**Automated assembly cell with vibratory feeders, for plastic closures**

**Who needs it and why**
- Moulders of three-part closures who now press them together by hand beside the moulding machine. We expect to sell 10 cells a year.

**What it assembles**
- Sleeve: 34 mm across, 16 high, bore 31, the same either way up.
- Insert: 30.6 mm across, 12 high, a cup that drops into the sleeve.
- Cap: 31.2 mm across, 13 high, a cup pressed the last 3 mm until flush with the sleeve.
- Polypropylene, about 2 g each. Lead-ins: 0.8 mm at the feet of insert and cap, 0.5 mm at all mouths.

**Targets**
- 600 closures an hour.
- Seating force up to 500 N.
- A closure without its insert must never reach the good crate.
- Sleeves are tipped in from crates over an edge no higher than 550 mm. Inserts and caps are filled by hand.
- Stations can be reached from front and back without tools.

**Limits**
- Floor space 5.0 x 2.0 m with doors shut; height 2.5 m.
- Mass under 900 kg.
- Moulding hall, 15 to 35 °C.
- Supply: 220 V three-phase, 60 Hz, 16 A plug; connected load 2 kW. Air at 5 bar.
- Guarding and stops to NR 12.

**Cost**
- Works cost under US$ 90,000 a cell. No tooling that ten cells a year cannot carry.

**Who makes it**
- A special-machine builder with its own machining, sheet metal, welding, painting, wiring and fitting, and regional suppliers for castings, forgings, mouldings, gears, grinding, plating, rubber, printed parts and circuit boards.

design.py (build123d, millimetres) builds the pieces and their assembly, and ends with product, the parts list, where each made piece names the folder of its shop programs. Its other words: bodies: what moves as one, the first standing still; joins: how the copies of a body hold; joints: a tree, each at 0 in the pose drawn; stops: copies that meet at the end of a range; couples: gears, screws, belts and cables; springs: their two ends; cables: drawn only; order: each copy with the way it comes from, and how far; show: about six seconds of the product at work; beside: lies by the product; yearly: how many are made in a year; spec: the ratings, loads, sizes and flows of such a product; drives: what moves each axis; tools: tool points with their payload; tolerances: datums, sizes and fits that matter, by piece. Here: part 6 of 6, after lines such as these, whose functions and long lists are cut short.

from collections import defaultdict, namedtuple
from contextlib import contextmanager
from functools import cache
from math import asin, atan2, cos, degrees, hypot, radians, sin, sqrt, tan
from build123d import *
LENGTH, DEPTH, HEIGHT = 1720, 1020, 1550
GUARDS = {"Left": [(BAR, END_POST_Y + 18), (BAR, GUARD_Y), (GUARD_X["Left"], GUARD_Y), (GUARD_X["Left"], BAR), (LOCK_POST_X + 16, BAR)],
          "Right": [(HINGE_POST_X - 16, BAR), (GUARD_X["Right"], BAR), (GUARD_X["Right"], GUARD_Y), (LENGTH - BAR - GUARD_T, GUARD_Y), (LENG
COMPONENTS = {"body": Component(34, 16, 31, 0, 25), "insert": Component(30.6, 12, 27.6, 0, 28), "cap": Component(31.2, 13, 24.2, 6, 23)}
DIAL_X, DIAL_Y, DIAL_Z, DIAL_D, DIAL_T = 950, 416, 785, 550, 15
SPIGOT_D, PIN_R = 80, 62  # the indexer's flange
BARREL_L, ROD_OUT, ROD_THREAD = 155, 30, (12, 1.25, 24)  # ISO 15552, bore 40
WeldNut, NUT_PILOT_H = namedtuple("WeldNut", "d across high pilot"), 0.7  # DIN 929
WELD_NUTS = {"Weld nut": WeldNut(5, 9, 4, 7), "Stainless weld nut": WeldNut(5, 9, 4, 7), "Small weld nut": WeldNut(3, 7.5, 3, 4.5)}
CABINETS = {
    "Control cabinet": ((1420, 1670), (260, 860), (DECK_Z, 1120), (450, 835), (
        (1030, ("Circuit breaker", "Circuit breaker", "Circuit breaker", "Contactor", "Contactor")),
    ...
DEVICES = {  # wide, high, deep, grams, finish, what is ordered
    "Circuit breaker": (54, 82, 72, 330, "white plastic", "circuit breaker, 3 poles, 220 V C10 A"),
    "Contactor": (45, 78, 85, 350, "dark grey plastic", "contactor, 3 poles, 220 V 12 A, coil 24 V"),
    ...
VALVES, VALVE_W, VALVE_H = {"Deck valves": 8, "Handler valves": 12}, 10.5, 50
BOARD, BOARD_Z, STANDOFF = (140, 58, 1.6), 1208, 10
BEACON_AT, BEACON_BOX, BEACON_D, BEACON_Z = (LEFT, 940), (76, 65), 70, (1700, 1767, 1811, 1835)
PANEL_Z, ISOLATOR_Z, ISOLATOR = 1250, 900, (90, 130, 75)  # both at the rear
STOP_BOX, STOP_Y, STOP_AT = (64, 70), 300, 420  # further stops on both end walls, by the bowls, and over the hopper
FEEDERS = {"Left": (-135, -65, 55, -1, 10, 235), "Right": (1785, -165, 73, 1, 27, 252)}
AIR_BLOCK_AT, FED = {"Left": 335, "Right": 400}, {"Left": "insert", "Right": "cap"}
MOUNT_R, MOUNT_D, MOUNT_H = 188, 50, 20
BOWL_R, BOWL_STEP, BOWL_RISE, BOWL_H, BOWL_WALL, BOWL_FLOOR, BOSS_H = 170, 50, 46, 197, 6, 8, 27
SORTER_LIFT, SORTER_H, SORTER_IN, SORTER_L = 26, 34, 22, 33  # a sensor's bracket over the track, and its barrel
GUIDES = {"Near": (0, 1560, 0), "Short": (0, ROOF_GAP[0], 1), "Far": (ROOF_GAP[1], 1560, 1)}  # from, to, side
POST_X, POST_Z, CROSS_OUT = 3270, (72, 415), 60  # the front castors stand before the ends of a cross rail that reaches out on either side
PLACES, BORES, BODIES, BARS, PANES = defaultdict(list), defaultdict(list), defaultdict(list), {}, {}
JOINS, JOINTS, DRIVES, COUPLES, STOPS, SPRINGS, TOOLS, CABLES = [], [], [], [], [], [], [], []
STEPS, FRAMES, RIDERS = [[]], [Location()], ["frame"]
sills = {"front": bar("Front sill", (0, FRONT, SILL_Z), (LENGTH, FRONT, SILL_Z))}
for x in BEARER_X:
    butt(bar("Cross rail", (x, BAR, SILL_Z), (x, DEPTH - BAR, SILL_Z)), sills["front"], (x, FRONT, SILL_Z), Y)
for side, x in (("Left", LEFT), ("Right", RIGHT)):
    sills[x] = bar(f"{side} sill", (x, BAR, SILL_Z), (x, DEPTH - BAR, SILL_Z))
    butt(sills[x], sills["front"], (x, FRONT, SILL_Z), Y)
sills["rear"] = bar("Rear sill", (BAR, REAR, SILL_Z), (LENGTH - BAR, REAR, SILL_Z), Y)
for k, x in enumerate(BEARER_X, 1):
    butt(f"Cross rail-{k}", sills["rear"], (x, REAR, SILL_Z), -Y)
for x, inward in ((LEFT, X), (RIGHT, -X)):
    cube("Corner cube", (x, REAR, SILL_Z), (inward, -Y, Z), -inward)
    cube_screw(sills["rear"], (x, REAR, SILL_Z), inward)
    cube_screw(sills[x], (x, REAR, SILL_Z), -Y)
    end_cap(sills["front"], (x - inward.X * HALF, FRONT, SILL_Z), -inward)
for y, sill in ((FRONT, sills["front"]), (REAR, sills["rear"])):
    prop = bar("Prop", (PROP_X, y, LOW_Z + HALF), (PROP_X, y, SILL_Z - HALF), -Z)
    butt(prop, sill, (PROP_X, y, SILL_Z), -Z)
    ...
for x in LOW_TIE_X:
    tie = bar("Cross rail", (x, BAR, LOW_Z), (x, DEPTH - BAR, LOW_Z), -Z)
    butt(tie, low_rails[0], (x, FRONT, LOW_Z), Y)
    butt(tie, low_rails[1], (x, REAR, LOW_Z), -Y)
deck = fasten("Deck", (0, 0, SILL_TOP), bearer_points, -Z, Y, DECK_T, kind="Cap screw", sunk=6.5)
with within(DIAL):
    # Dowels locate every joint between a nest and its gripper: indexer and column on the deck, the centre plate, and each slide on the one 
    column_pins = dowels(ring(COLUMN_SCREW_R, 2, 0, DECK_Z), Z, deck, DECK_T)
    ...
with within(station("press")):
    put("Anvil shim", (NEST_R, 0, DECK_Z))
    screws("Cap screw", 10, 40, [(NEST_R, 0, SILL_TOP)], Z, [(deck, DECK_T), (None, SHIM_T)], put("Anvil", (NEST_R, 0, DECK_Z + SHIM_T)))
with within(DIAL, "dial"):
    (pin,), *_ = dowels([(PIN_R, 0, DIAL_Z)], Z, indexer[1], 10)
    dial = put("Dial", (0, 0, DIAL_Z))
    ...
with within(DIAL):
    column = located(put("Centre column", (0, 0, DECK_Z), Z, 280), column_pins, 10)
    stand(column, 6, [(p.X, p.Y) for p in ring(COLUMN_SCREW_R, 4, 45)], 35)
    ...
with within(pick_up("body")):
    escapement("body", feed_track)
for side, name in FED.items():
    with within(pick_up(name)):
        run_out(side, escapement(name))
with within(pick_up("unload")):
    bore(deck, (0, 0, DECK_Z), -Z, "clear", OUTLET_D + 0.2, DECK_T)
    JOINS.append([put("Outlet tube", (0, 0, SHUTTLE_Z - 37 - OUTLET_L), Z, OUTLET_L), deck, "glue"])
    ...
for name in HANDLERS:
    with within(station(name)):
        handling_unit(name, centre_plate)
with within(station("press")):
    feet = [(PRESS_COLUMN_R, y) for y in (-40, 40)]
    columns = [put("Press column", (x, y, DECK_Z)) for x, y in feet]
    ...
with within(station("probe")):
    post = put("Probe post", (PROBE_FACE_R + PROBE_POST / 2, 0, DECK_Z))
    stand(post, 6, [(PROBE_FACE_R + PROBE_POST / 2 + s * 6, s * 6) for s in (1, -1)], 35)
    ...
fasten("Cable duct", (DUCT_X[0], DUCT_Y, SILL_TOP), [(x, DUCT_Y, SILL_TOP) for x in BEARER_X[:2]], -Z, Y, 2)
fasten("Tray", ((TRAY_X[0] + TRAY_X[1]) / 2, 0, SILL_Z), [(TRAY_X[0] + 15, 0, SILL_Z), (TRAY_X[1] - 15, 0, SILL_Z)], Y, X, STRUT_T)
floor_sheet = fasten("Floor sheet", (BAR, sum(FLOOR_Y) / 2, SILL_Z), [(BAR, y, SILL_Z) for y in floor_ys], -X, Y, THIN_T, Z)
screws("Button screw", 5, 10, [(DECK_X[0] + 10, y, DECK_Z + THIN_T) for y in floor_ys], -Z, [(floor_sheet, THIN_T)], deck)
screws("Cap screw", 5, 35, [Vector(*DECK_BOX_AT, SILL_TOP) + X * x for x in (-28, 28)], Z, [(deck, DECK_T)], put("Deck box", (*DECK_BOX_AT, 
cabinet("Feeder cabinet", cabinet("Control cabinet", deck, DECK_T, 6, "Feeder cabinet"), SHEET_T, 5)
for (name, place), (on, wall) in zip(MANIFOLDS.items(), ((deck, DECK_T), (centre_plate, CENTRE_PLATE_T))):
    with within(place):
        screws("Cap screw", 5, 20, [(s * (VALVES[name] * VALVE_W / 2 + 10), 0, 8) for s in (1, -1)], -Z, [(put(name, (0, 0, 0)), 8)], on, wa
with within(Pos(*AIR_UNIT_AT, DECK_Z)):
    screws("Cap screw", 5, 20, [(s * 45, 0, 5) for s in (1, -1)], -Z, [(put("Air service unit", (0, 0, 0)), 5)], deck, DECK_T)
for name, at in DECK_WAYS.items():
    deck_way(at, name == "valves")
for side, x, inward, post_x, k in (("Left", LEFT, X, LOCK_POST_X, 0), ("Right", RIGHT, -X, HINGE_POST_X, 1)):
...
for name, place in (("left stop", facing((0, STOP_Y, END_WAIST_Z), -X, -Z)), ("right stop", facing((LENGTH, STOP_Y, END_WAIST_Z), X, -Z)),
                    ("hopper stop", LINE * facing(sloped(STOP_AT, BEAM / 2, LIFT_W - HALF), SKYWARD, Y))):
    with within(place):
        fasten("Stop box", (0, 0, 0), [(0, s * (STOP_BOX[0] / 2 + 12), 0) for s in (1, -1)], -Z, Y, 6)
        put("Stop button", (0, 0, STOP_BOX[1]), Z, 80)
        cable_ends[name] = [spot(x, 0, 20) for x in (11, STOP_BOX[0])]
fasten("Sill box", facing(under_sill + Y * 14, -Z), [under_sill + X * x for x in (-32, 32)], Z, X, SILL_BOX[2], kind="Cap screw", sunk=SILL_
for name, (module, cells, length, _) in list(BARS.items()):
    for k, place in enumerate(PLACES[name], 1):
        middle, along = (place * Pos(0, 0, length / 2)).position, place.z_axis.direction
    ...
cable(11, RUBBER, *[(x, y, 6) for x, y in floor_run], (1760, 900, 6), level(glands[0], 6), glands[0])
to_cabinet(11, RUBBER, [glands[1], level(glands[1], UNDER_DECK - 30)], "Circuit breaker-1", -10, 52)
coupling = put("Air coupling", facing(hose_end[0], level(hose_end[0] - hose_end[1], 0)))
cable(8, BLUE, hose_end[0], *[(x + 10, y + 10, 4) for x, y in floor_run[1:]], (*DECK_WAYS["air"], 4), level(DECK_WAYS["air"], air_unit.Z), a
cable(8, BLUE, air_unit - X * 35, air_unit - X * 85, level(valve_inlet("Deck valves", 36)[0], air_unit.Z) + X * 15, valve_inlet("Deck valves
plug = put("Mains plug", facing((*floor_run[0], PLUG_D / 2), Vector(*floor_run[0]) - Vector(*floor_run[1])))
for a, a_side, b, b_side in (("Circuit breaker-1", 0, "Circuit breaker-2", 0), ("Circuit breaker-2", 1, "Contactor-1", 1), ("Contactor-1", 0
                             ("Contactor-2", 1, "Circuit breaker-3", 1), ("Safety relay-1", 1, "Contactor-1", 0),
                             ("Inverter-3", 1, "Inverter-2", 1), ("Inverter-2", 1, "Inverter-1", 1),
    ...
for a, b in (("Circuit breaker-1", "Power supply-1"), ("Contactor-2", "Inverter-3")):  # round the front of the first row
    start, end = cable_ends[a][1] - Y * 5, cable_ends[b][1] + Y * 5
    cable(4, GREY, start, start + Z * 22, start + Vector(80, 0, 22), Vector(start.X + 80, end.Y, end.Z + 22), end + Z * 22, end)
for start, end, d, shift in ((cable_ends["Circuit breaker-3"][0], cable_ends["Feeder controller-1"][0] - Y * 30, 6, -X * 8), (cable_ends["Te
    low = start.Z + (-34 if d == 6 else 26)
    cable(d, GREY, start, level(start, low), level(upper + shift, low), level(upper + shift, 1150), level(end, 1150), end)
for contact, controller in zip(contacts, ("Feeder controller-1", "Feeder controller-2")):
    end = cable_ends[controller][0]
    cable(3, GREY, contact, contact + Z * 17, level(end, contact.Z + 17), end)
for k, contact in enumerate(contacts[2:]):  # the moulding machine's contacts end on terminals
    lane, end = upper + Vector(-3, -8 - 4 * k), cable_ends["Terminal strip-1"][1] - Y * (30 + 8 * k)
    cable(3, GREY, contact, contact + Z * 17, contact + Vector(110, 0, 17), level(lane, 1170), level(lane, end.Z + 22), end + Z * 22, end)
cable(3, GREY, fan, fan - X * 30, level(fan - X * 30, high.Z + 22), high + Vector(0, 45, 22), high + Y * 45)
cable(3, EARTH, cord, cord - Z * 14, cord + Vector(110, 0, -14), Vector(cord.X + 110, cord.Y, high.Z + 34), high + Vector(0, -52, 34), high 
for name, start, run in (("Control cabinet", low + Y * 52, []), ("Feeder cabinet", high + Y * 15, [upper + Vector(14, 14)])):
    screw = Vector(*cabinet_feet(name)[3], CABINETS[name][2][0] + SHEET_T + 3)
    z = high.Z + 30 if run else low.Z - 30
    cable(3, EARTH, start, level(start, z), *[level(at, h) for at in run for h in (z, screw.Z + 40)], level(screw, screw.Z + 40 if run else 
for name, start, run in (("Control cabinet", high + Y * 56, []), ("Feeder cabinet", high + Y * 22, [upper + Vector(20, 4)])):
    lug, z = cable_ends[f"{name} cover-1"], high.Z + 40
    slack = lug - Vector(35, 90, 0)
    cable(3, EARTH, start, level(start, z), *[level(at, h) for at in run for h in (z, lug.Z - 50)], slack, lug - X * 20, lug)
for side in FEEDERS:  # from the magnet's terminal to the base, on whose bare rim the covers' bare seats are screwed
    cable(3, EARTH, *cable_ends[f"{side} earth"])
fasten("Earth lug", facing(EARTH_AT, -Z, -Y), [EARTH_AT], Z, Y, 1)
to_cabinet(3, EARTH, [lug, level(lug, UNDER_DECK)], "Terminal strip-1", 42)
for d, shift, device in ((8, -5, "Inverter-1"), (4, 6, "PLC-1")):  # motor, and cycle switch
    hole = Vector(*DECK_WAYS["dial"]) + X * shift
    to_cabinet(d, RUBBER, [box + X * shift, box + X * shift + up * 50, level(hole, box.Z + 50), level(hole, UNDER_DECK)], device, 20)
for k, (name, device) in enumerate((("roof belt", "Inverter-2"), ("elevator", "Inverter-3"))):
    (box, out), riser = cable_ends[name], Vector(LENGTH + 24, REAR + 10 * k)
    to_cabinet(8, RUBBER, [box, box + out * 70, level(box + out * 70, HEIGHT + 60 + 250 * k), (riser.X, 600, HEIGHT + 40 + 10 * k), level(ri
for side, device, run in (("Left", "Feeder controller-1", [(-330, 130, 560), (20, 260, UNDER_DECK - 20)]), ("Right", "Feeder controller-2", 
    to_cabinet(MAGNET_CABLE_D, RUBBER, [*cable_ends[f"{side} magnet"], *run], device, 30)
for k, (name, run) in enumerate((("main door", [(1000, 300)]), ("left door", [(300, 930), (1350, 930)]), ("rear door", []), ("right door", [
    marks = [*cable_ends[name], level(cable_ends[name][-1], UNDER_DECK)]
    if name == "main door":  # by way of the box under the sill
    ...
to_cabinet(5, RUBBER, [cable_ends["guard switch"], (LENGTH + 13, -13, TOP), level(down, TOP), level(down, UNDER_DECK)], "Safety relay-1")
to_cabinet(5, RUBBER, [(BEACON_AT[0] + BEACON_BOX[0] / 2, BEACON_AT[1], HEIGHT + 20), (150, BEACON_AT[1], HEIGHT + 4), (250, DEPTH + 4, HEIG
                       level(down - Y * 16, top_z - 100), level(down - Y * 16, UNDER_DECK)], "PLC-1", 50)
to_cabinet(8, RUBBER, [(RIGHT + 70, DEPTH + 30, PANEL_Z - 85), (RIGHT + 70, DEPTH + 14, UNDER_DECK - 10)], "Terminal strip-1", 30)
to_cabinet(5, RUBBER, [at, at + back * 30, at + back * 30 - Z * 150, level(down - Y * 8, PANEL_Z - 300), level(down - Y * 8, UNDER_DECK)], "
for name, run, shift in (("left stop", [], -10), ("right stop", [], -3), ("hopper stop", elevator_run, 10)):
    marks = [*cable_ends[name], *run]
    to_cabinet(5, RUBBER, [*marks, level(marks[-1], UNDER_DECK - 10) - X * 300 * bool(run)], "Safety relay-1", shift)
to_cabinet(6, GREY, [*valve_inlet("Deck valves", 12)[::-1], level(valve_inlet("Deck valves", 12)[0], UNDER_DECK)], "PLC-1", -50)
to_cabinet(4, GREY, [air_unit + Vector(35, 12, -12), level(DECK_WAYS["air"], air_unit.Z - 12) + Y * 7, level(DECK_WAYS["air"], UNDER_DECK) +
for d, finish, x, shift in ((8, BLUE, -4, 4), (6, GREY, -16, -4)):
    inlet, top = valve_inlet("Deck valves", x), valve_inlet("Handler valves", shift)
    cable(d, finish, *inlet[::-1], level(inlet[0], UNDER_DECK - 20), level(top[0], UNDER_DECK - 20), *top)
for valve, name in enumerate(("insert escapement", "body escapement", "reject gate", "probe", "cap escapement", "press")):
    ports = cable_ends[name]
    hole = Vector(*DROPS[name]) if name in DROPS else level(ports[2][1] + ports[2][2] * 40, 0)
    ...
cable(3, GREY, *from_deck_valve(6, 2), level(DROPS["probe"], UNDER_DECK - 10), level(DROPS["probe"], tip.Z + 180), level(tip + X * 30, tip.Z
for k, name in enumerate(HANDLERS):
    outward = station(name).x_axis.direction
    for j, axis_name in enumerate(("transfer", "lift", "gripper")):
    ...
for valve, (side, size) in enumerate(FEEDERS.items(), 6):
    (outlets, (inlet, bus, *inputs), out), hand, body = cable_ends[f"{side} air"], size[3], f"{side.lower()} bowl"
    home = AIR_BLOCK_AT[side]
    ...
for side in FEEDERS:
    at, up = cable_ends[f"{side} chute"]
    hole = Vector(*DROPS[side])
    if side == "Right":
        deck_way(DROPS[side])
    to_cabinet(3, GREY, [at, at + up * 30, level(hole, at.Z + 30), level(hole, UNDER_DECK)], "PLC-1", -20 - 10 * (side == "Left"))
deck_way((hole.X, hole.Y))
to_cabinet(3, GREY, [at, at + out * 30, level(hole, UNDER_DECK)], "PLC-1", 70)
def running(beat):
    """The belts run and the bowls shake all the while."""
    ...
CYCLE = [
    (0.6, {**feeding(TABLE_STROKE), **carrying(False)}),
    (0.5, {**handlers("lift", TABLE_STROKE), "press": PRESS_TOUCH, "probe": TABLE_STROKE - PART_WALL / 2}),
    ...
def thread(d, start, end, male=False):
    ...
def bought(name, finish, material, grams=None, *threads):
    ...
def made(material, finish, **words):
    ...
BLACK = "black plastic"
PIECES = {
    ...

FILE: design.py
    "Gripper jaw": bought(GRIPPER, "steel", "steel", 14),
    "Gripper counter jaw": bought(GRIPPER, "steel", "steel", 14),
    "Press cylinder barrel": bought(RAM := "pneumatic cylinder ISO 15552, bore 40 mm, stroke 50 mm, with flow controls and position transmitter", "aluminium", "aluminium", 720),
    "Press cylinder rod": bought(RAM, "chrome", "steel", 260, thread(ROD_THREAD[0], (0, 0, -ROD_OUT), (0, 0, -ROD_OUT - ROD_THREAD[2]), True) | {"pitch": ROD_THREAD[1]}),
    "Height probe": bought("sprung contact probe M12, 24 V", "nickel", "brass", 35, thread(12, (0, 0, 0), (0, 0, 40), True)),
    "Probe nut": bought("lock nut M12 for a sensor", "nickel", "brass", None, thread(12, (0, 0, 0), (0, 0, 4))),
    "Anvil shim": bought("laminated peel shim 40 x 11 x 1", "stainless steel", "stainless steel"),
    "Reject bin": bought("storage bin 150 x 110 x 120", "#b03028 plastic", "PP", 130),
    "Cable duct": bought("slotted cable duct 40 x 35", "#4a3a38 plastic", "PVC", 200),
    "Sleeve": {**bought("moulded sleeve of a closure, white", "white plastic", "PP", 2), "prop": True},
    **{f"{colour} {part}": {**bought(f"moulded {part} of a closure, {colour.lower()}", finish, "PP", 2), "prop": True}
       for part in FED.values() for colour, finish in (("Yellow", "#f0cc10 plastic"), ("White", "white plastic"))},
    **{f"{name} {part}": made("steel DC01", "#cfc8b4 paint") for name in CABINETS for part in ("back", "front", "panel", "cover")},
    **{f"{name} DIN rail": bought(f"DIN rail 35 x 7.5, {size[3][1] - size[3][0] - 20} mm", "zinc steel", "steel") for name, size in CABINETS.items()},
    **{name: bought(text, finish, "PC-ABS V0", grams) for name, (*_, grams, finish, text) in DEVICES.items()},
    **{name: bought(f"valve terminal, {count} solenoid valves 5/2 of 24 V 0.6 W, with sensor inputs and bus node", "#c4c4c0 plastic", "aluminium", 70 * count) for name, count in VALVES.items()},
    **{name: bought(f"hexagon weld nut DIN 929 M{d}, {metal}", metal, metal, None, thread(d, (0, 0, -NUT_PILOT_H), (0, 0, high)))
       for name, (d, _, high, _) in WELD_NUTS.items() for metal in ["stainless steel" if name.startswith("Stainless") else "steel"]},
    "Filter fan": bought("filter fan for a 92 x 92 cut-out, 24 V 3 W, 25 m3/h", "#cfc8b4 plastic", "PC-ABS V0", 330),
    "Outlet filter": bought("outlet filter for a 92 x 92 cut-out", "#cfc8b4 plastic", "PC-ABS V0", 80),
    "Small grommet": bought("sleeve grommet for a 24 mm hole, 20 mm wall", "black rubber", "rubber EPDM"),
    "Wide grommet": bought("sleeve grommet for a 70 mm hole, 20 mm wall", "black rubber", "rubber EPDM"),
    "Cable entry": bought("round multi-cable gland with strain relief to EN 62444, 29 cables, for a 70 mm hole, IP54", "black rubber", "TPE"),
    "Cover grommet": bought("strain relief bushing that clamps a 7 mm cable, for a 13 mm hole, 1.5 mm wall", "black rubber", "TPE"),
    "Cabinet grommet": bought("grommet for a 70 mm hole, 4 mm wall", "black rubber", "rubber EPDM"),
    "Main switch": bought("enclosed lockable main switch, 3 poles, 220 V 25 A", "#c8c8c4 plastic", "PC-ABS V0", 450,
                          *[thread(20, (x, -ISOLATOR[1] / 2, 35), (x, 12 - ISOLATOR[1] / 2, 35)) for x in (-28, 28)]),
    "Cable gland": bought("cable gland M20 x 1.5 with strain relief", BLACK, "PA6", None, thread(20, (0, 0, 0), (0, 0, -10), True)),
    "Interface board": made("FR4", "green"),
    "Standoff": bought("hex standoff M3 x 10, male and female", "brass", "brass", None, thread(3, (0, 0, 0), (0, 0, -6), True), thread(3, (0, 0, STANDOFF), (0, 0, STANDOFF - 7))),
    "Air service unit": bought("air service unit G1/4: lockable valve, filter-regulator, 24 V dump valve and pressure switch", "#4c545c plastic", "aluminium", 950),
    "Beacon box": bought("junction box 76 x 76 x 65", "#58585c plastic", "PC", 110),
    "Sill box": bought("junction box 90 x 56 x 55, with terminals and glands", "#18243c plastic", "PC", 110),
    "Deck box": bought("junction box 80 x 60 x 190, with terminals and glands", BLACK, "PC", 300),
    "Plate rivet": bought("round head grooved drive stud ISO 8746, 3 x 4", "zinc steel", "steel"),
    "Beacon stand": bought(BEACON := "signal tower 70 mm, red LED module 24 V 1 W, on a stand", BLACK, "PC", 140, thread(20, (0, 0, HEIGHT + BEACON_BOX[1]), (0, 0, HEIGHT + BEACON_BOX[1] - 12), True)),
    "Beacon lamp": bought(BEACON, "#a01828 plastic", "PC", 60),
    "Beacon lid": bought(BEACON, BLACK, "PC", 20),
    "Operator panel": bought("operator panel: 7 inch touch screen 24 V 8 W and reset button in a box", "#cfc8b4 paint", "aluminium", 1900, thread(22, (-170, 0, 65), (-170, 0, 35))),
    "Stop button": bought("emergency stop button 22 mm, two channels", "#c81818 plastic", "PA6", 45, thread(22, (0, 0, 0), (0, 0, -28), True)),
    "Pedestal top": made("aluminium 6061-T6", "aluminium"),
    "Feeder base": made("cast iron", "black paint"),
    "Feeder top plate": made("aluminium 6061-T6", "black paint"),
    "Spring block": made("mild steel S235", "zinc steel"),
    "Leaf spring": made("spring steel", "blackened steel"),
    "Spring spacer": made("stainless steel 304", "stainless steel"),
    "Spring clamp": made("mild steel S235", "zinc steel"),
    "Feeder cover": made("steel DC01", "#dcdad6 paint"),
    "Feeder rear cover": made("steel DC01", "#dcdad6 paint"),
    "Maker plate": made("aluminium 5052-H32", "black paint"),
    **{f"{side} bowl": made("aluminium A356", "#b4bab8 paint", inside="#b08c40 paint") for side in FEEDERS},
    **{f"{side} chute{part}": made("stainless steel 304", "stainless steel") for side in FEEDERS for part in ("", " rail", " bracket")},
    **{f"{side} feeder tie": made("mild steel S235", "zinc steel") for side in FEEDERS},
    "Rubber mount": bought("vibration mount 50 x 20, M10, 45 Shore", "black rubber", "rubber NR", 110, thread(10, (0, 0, 0), (0, 0, 20), True), thread(10, (0, 0, -MOUNT_H), (0, 0, 12 - MOUNT_H))),
    "Feeder magnet": bought(MAGNET := "vibrator electromagnet actuator with armature, 220 V 60 Hz 540 VA, half wave", "dark grey paint", "steel", 8200),
    "Feeder armature": bought(MAGNET, "dark grey paint", "steel", 1200),
    "Air jet": bought("elbow flow control M6 with nozzle, 4 mm tube", "nickel", "brass", 12, thread(6, (0, 0, 0), (0, 0, -BOWL_WALL), True)),
    "Queue sensor": bought("photoelectric sensor M5 with background suppression, range settable to 25 mm, with lock nut, 24 V", "nickel", "brass", 5, thread(5, (0, 0, 0), (0, 0, -5), True)),
    "Sorting sensor": bought("photoelectric sensor M5 with background suppression at 20 mm, with lock nut, 24 V", "nickel", "brass", 7, thread(5, (0, 0, 0), (0, 0, -SORTER_L), True)),
    "Air distributor": bought("air manifold, 1 x 6 mm to 3 x 4 mm, with three fast solenoid valves 24 V 1 W and two sensor inputs", "aluminium", "aluminium", 110),
    **{name: made("mild steel S235", "zinc steel") for name in ("Roof drum", "Elevator drum", "Roller disc", "Roller hub", "Roof shaft", "Head shaft", "Tail shaft", "Roof axle", "Knee axle", "Torque arm", "Conveyor bracket")},
    **{name: made("stainless steel 304", "stainless steel") for name in ("Roof bed", "Elevator bed", "Plough", "Wheel pin")},
    **{name: made("aluminium 5052-H32", "aluminium") for name in ("Elevator skirt", "Spout")},
    **{f"{name} guide angle": made("aluminium 6063-T6", "aluminium") for name in GUIDES},
    **{f"{name} guide": made("HDPE", BLACK) for name in GUIDES},
    "Bearing plate": made("mild steel S235", "black paint"),
    "Take-up cap": made("aluminium 6061-T6", "black paint"),
    "Stay": made("aluminium 6061-T6", "aluminium"),
    "Hood": made("acrylic", "clear"),
    **{name: made("stainless steel 304", "stainless steel") for name in ("Feed track", "Feed track foot", "Feed elbow", "Feed socket", "Roof chute", "Roof chute bracket")},
    "Reducing bush": bought("collared spacer bush, M6 in an 11 mm hole, 14 long", "zinc steel", "steel"),
    "Hold-down wheel": made("acetal (POM)", "white plastic"),
    "Long end cap": bought("profile end cap 40 x 120", BLACK, "PA6", 18),
    "Ball bearing inner ring": {"bought": "BEARING 6204"},
    "Ball bearing outer ring": {"bought": "BEARING 6204"},
    "Flange bearing housing": bought(FLANGED := "two-bolt flange ball bearing 205, 25 mm bore, sealed", BLACK, "PA6-GF30", 220),
    "Flange bearing insert": bought(FLANGED, "steel", "steel", 110),
    "Bearing cap": bought("closed safety cap for a flange bearing 205", "#e8482c plastic", "PP", 25),
    "Roof gearmotor case": bought(ROOF_MOTOR := "hollow-shaft worm geared motor 220 V 0.18 kW, 80:1, 21 rpm", "#2c3c64 paint", "aluminium", 6800),
    "Roof gearmotor output": bought(ROOF_MOTOR, "steel", "steel", 450),
    "Elevator gearmotor case": bought(LIFT_MOTOR := "hollow-shaft worm geared motor 220 V 0.37 kW, 60:1, 28 rpm", "#2c3c64 paint", "aluminium", 9200),
    "Elevator gearmotor output": bought(LIFT_MOTOR, "steel", "steel", 450),
    "Shaft key": bought("parallel key DIN 6885 A 8 x 7 x 40", "steel", "steel", 17),
    "Roof belt": bought("polyurethane conveyor belt 400 x 2, spliced endless", "#2c3488 plastic", "TPU"),
    "Elevator belt": bought("polyurethane conveyor belt 280 x 2 with 40 mm cleats, spliced endless", "#1e2a70 plastic", "TPU"),
    "Castor": bought("braked swivel castor 50 mm, polyamide wheel, rated 100 kg, M12 stem", "zinc steel", "steel", 220, thread(12, (0, 0, POST_Z[0]), (0, 0, POST_Z[0] + 25), True)),
    "Air coupling": bought("quick coupling plug NW 7.2 for 8 mm air hose", "nickel", "brass", 25),
    "Earth lug": bought("earth lug M6 with a toothed face", "tin", "copper"),
    "Mains plug": bought("industrial plug IEC 60309, 3 poles and earth, 220 V 16 A", "#2c58b0 plastic", "PA6", 170),
    "Earth stud": bought("weld stud M6 x 12, ISO 13918", "copper", "steel", None, thread(6, (0, 0, 1), (0, 0, 12), True)),
    "Earth nut": {"bought": "ISO4032 M6"},
    "Stop box": bought("enclosure for one 22 mm control, 64 x 64 x 70, with cable gland", "#e8c818 plastic", "PC", 110, thread(22, (0, 0, STOP_BOX[1]), (0, 0, STOP_BOX[1] - 30))),
    "Overflow box": bought("stacking box 400 x 300 x 75", "#58585c plastic", "PP", 500),
    **{f"{part.title()} run-out": made("aluminium 6061-T6", "aluminium") for part in FED.values()},
    **{f"{part.title()} fence": made("stainless steel 304", "stainless steel") for part in COMPONENTS},
    **{f"{side} inner guard": made("PET", "clear") for side in GUARDS},
    **{name: made("stainless steel 304", "stainless steel") for name in ("Hopper", "Hopper cheek", "Near hopper liner", "Far hopper liner", "Hopper slope", "Flap clamp", "Roof wiper", "Sorter bracket", "Sorter screen")},
    **{name: made("mild steel S235", "zinc steel") for name in ("Tail guard", "Lock bracket")},
    **{name: made("aluminium 5052-H32", "aluminium") for name in ("Floor sheet", "Overflow apron")},
    "Bowl wiper": made("aluminium 6061-T6", "aluminium"),
    "Elevator side rail": made("aluminium 6063-T6", "aluminium"),
    "Hopper flap": made("rubber NBR", "black rubber"),
}
for name, entry in PIECES.items():
    if "bought" not in entry:
        entry["folder"] = name.lower().replace(" ", "_").replace("-", "_")
    elif tapped := [thread(h.d, h.at, h.at + h.way * h.depth) for h in BORES[name] if h.kind == "tap"]:
        entry["threads"] = entry.get("threads", []) + tapped

product = {
    "name": "Rotary assembly cell with two vibratory bowl feeders, roof conveyor and cleated elevator",
    "yearly": 10,
    "pieces": PIECES,
    "bodies": dict(BODIES),
    "joins": JOINS,
    "joints": JOINTS,
    "drives": DRIVES,
    "couples": COUPLES,
    "stops": STOPS,
    "springs": SPRINGS,
    "tools": TOOLS,
    # Supply: 220 V three-phase 60 Hz, 16 A, by plug and cord to the main switch, and air at 5 bar to the service unit.
    # 220 V drives, breaker 2 (10 A), through both contactors: inverter 1 feeds the dial's motor (1.3 A), inverter 2 the roof belt's (1.1 A)
    #   and inverter 3 the elevator's (1.9 A), each by an 8 mm cable of 4 x 1.5 mm2 with earth. The worms and the cam hold them: there are no brakes.
    # 220 V feeders, breaker 3 (10 A), behind the contactors too: controllers 1 and 2 feed the left and the right magnet (2.5 A each) by 7 mm cables with earth.
    # 24 V 5 A, power supply on breaker 1: PLC, safety relay, contactor coils, operator panel, beacon, cabinet fan, interface board and both valve terminals.
    # Each air axis has two 4 mm tubes from its valve and a 3 mm lead from its position sensors to that terminal's inputs; a bus cable joins the terminals to the PLC.
    # The dial's cycle switch and the three queue sensors go to PLC inputs, the height probe to the deck's terminal.
    # Each bowl's two sorting sensors and three jet valves reach the PLC through its manifold's lead.
    # The sleeves' queue sensor stops the roof belt once it is covered for 0.3 s; the elevator is run on by one cleat for each 500 mm of the roof belt.
    # The four stop buttons, the four door locks and the front door's switch, in series on two channels, go to the safety relay, which drops the contactors,
    #   the inverters' safe torque off inputs and the dump valve. Its timed output feeds the locks' solenoids 3 s later, through the same leads.
    # The interface board's relays 1 and 2 start the feeders; 3 and 4 are the moulding machine's ready and fault contacts.
    # The air tubes stand in this list too, and the cord's earth core has its own leads to the cabinets, the deck and the frame
    "cables": CABLES,
    "order": STEPS[0],
    "beside": [plug, coupling],
    # The dial is faced on both sides, and its register, dowel slot and nests' holes are cut in one set-up. The column's dowel holes are reamed once it is lined up
    "tolerances": {"Dial": {"general": "ISO 2768-mK", "datums": [[2 * PIN_R, 0, 0], [SPIGOT_D / 2, 0, DIAL_T / 2]],
                            "features": [{"at": [SPIGOT_D / 2, 0, DIAL_T / 2], "size": "H7"}, {"at": [2 * PIN_R, 0, DIAL_T], "place": 0.03}]},
                   "together": [["Deck", "Centre column"], ["Centre column", "Centre plate"]]},
    "show": [{"move": {**move, **running(beat)}, "seconds": seconds} for beat, (seconds, move) in enumerate(CYCLE, 1)],
    "spec": {"grams": 780000, "volts": 220, "watts": 2000},
}
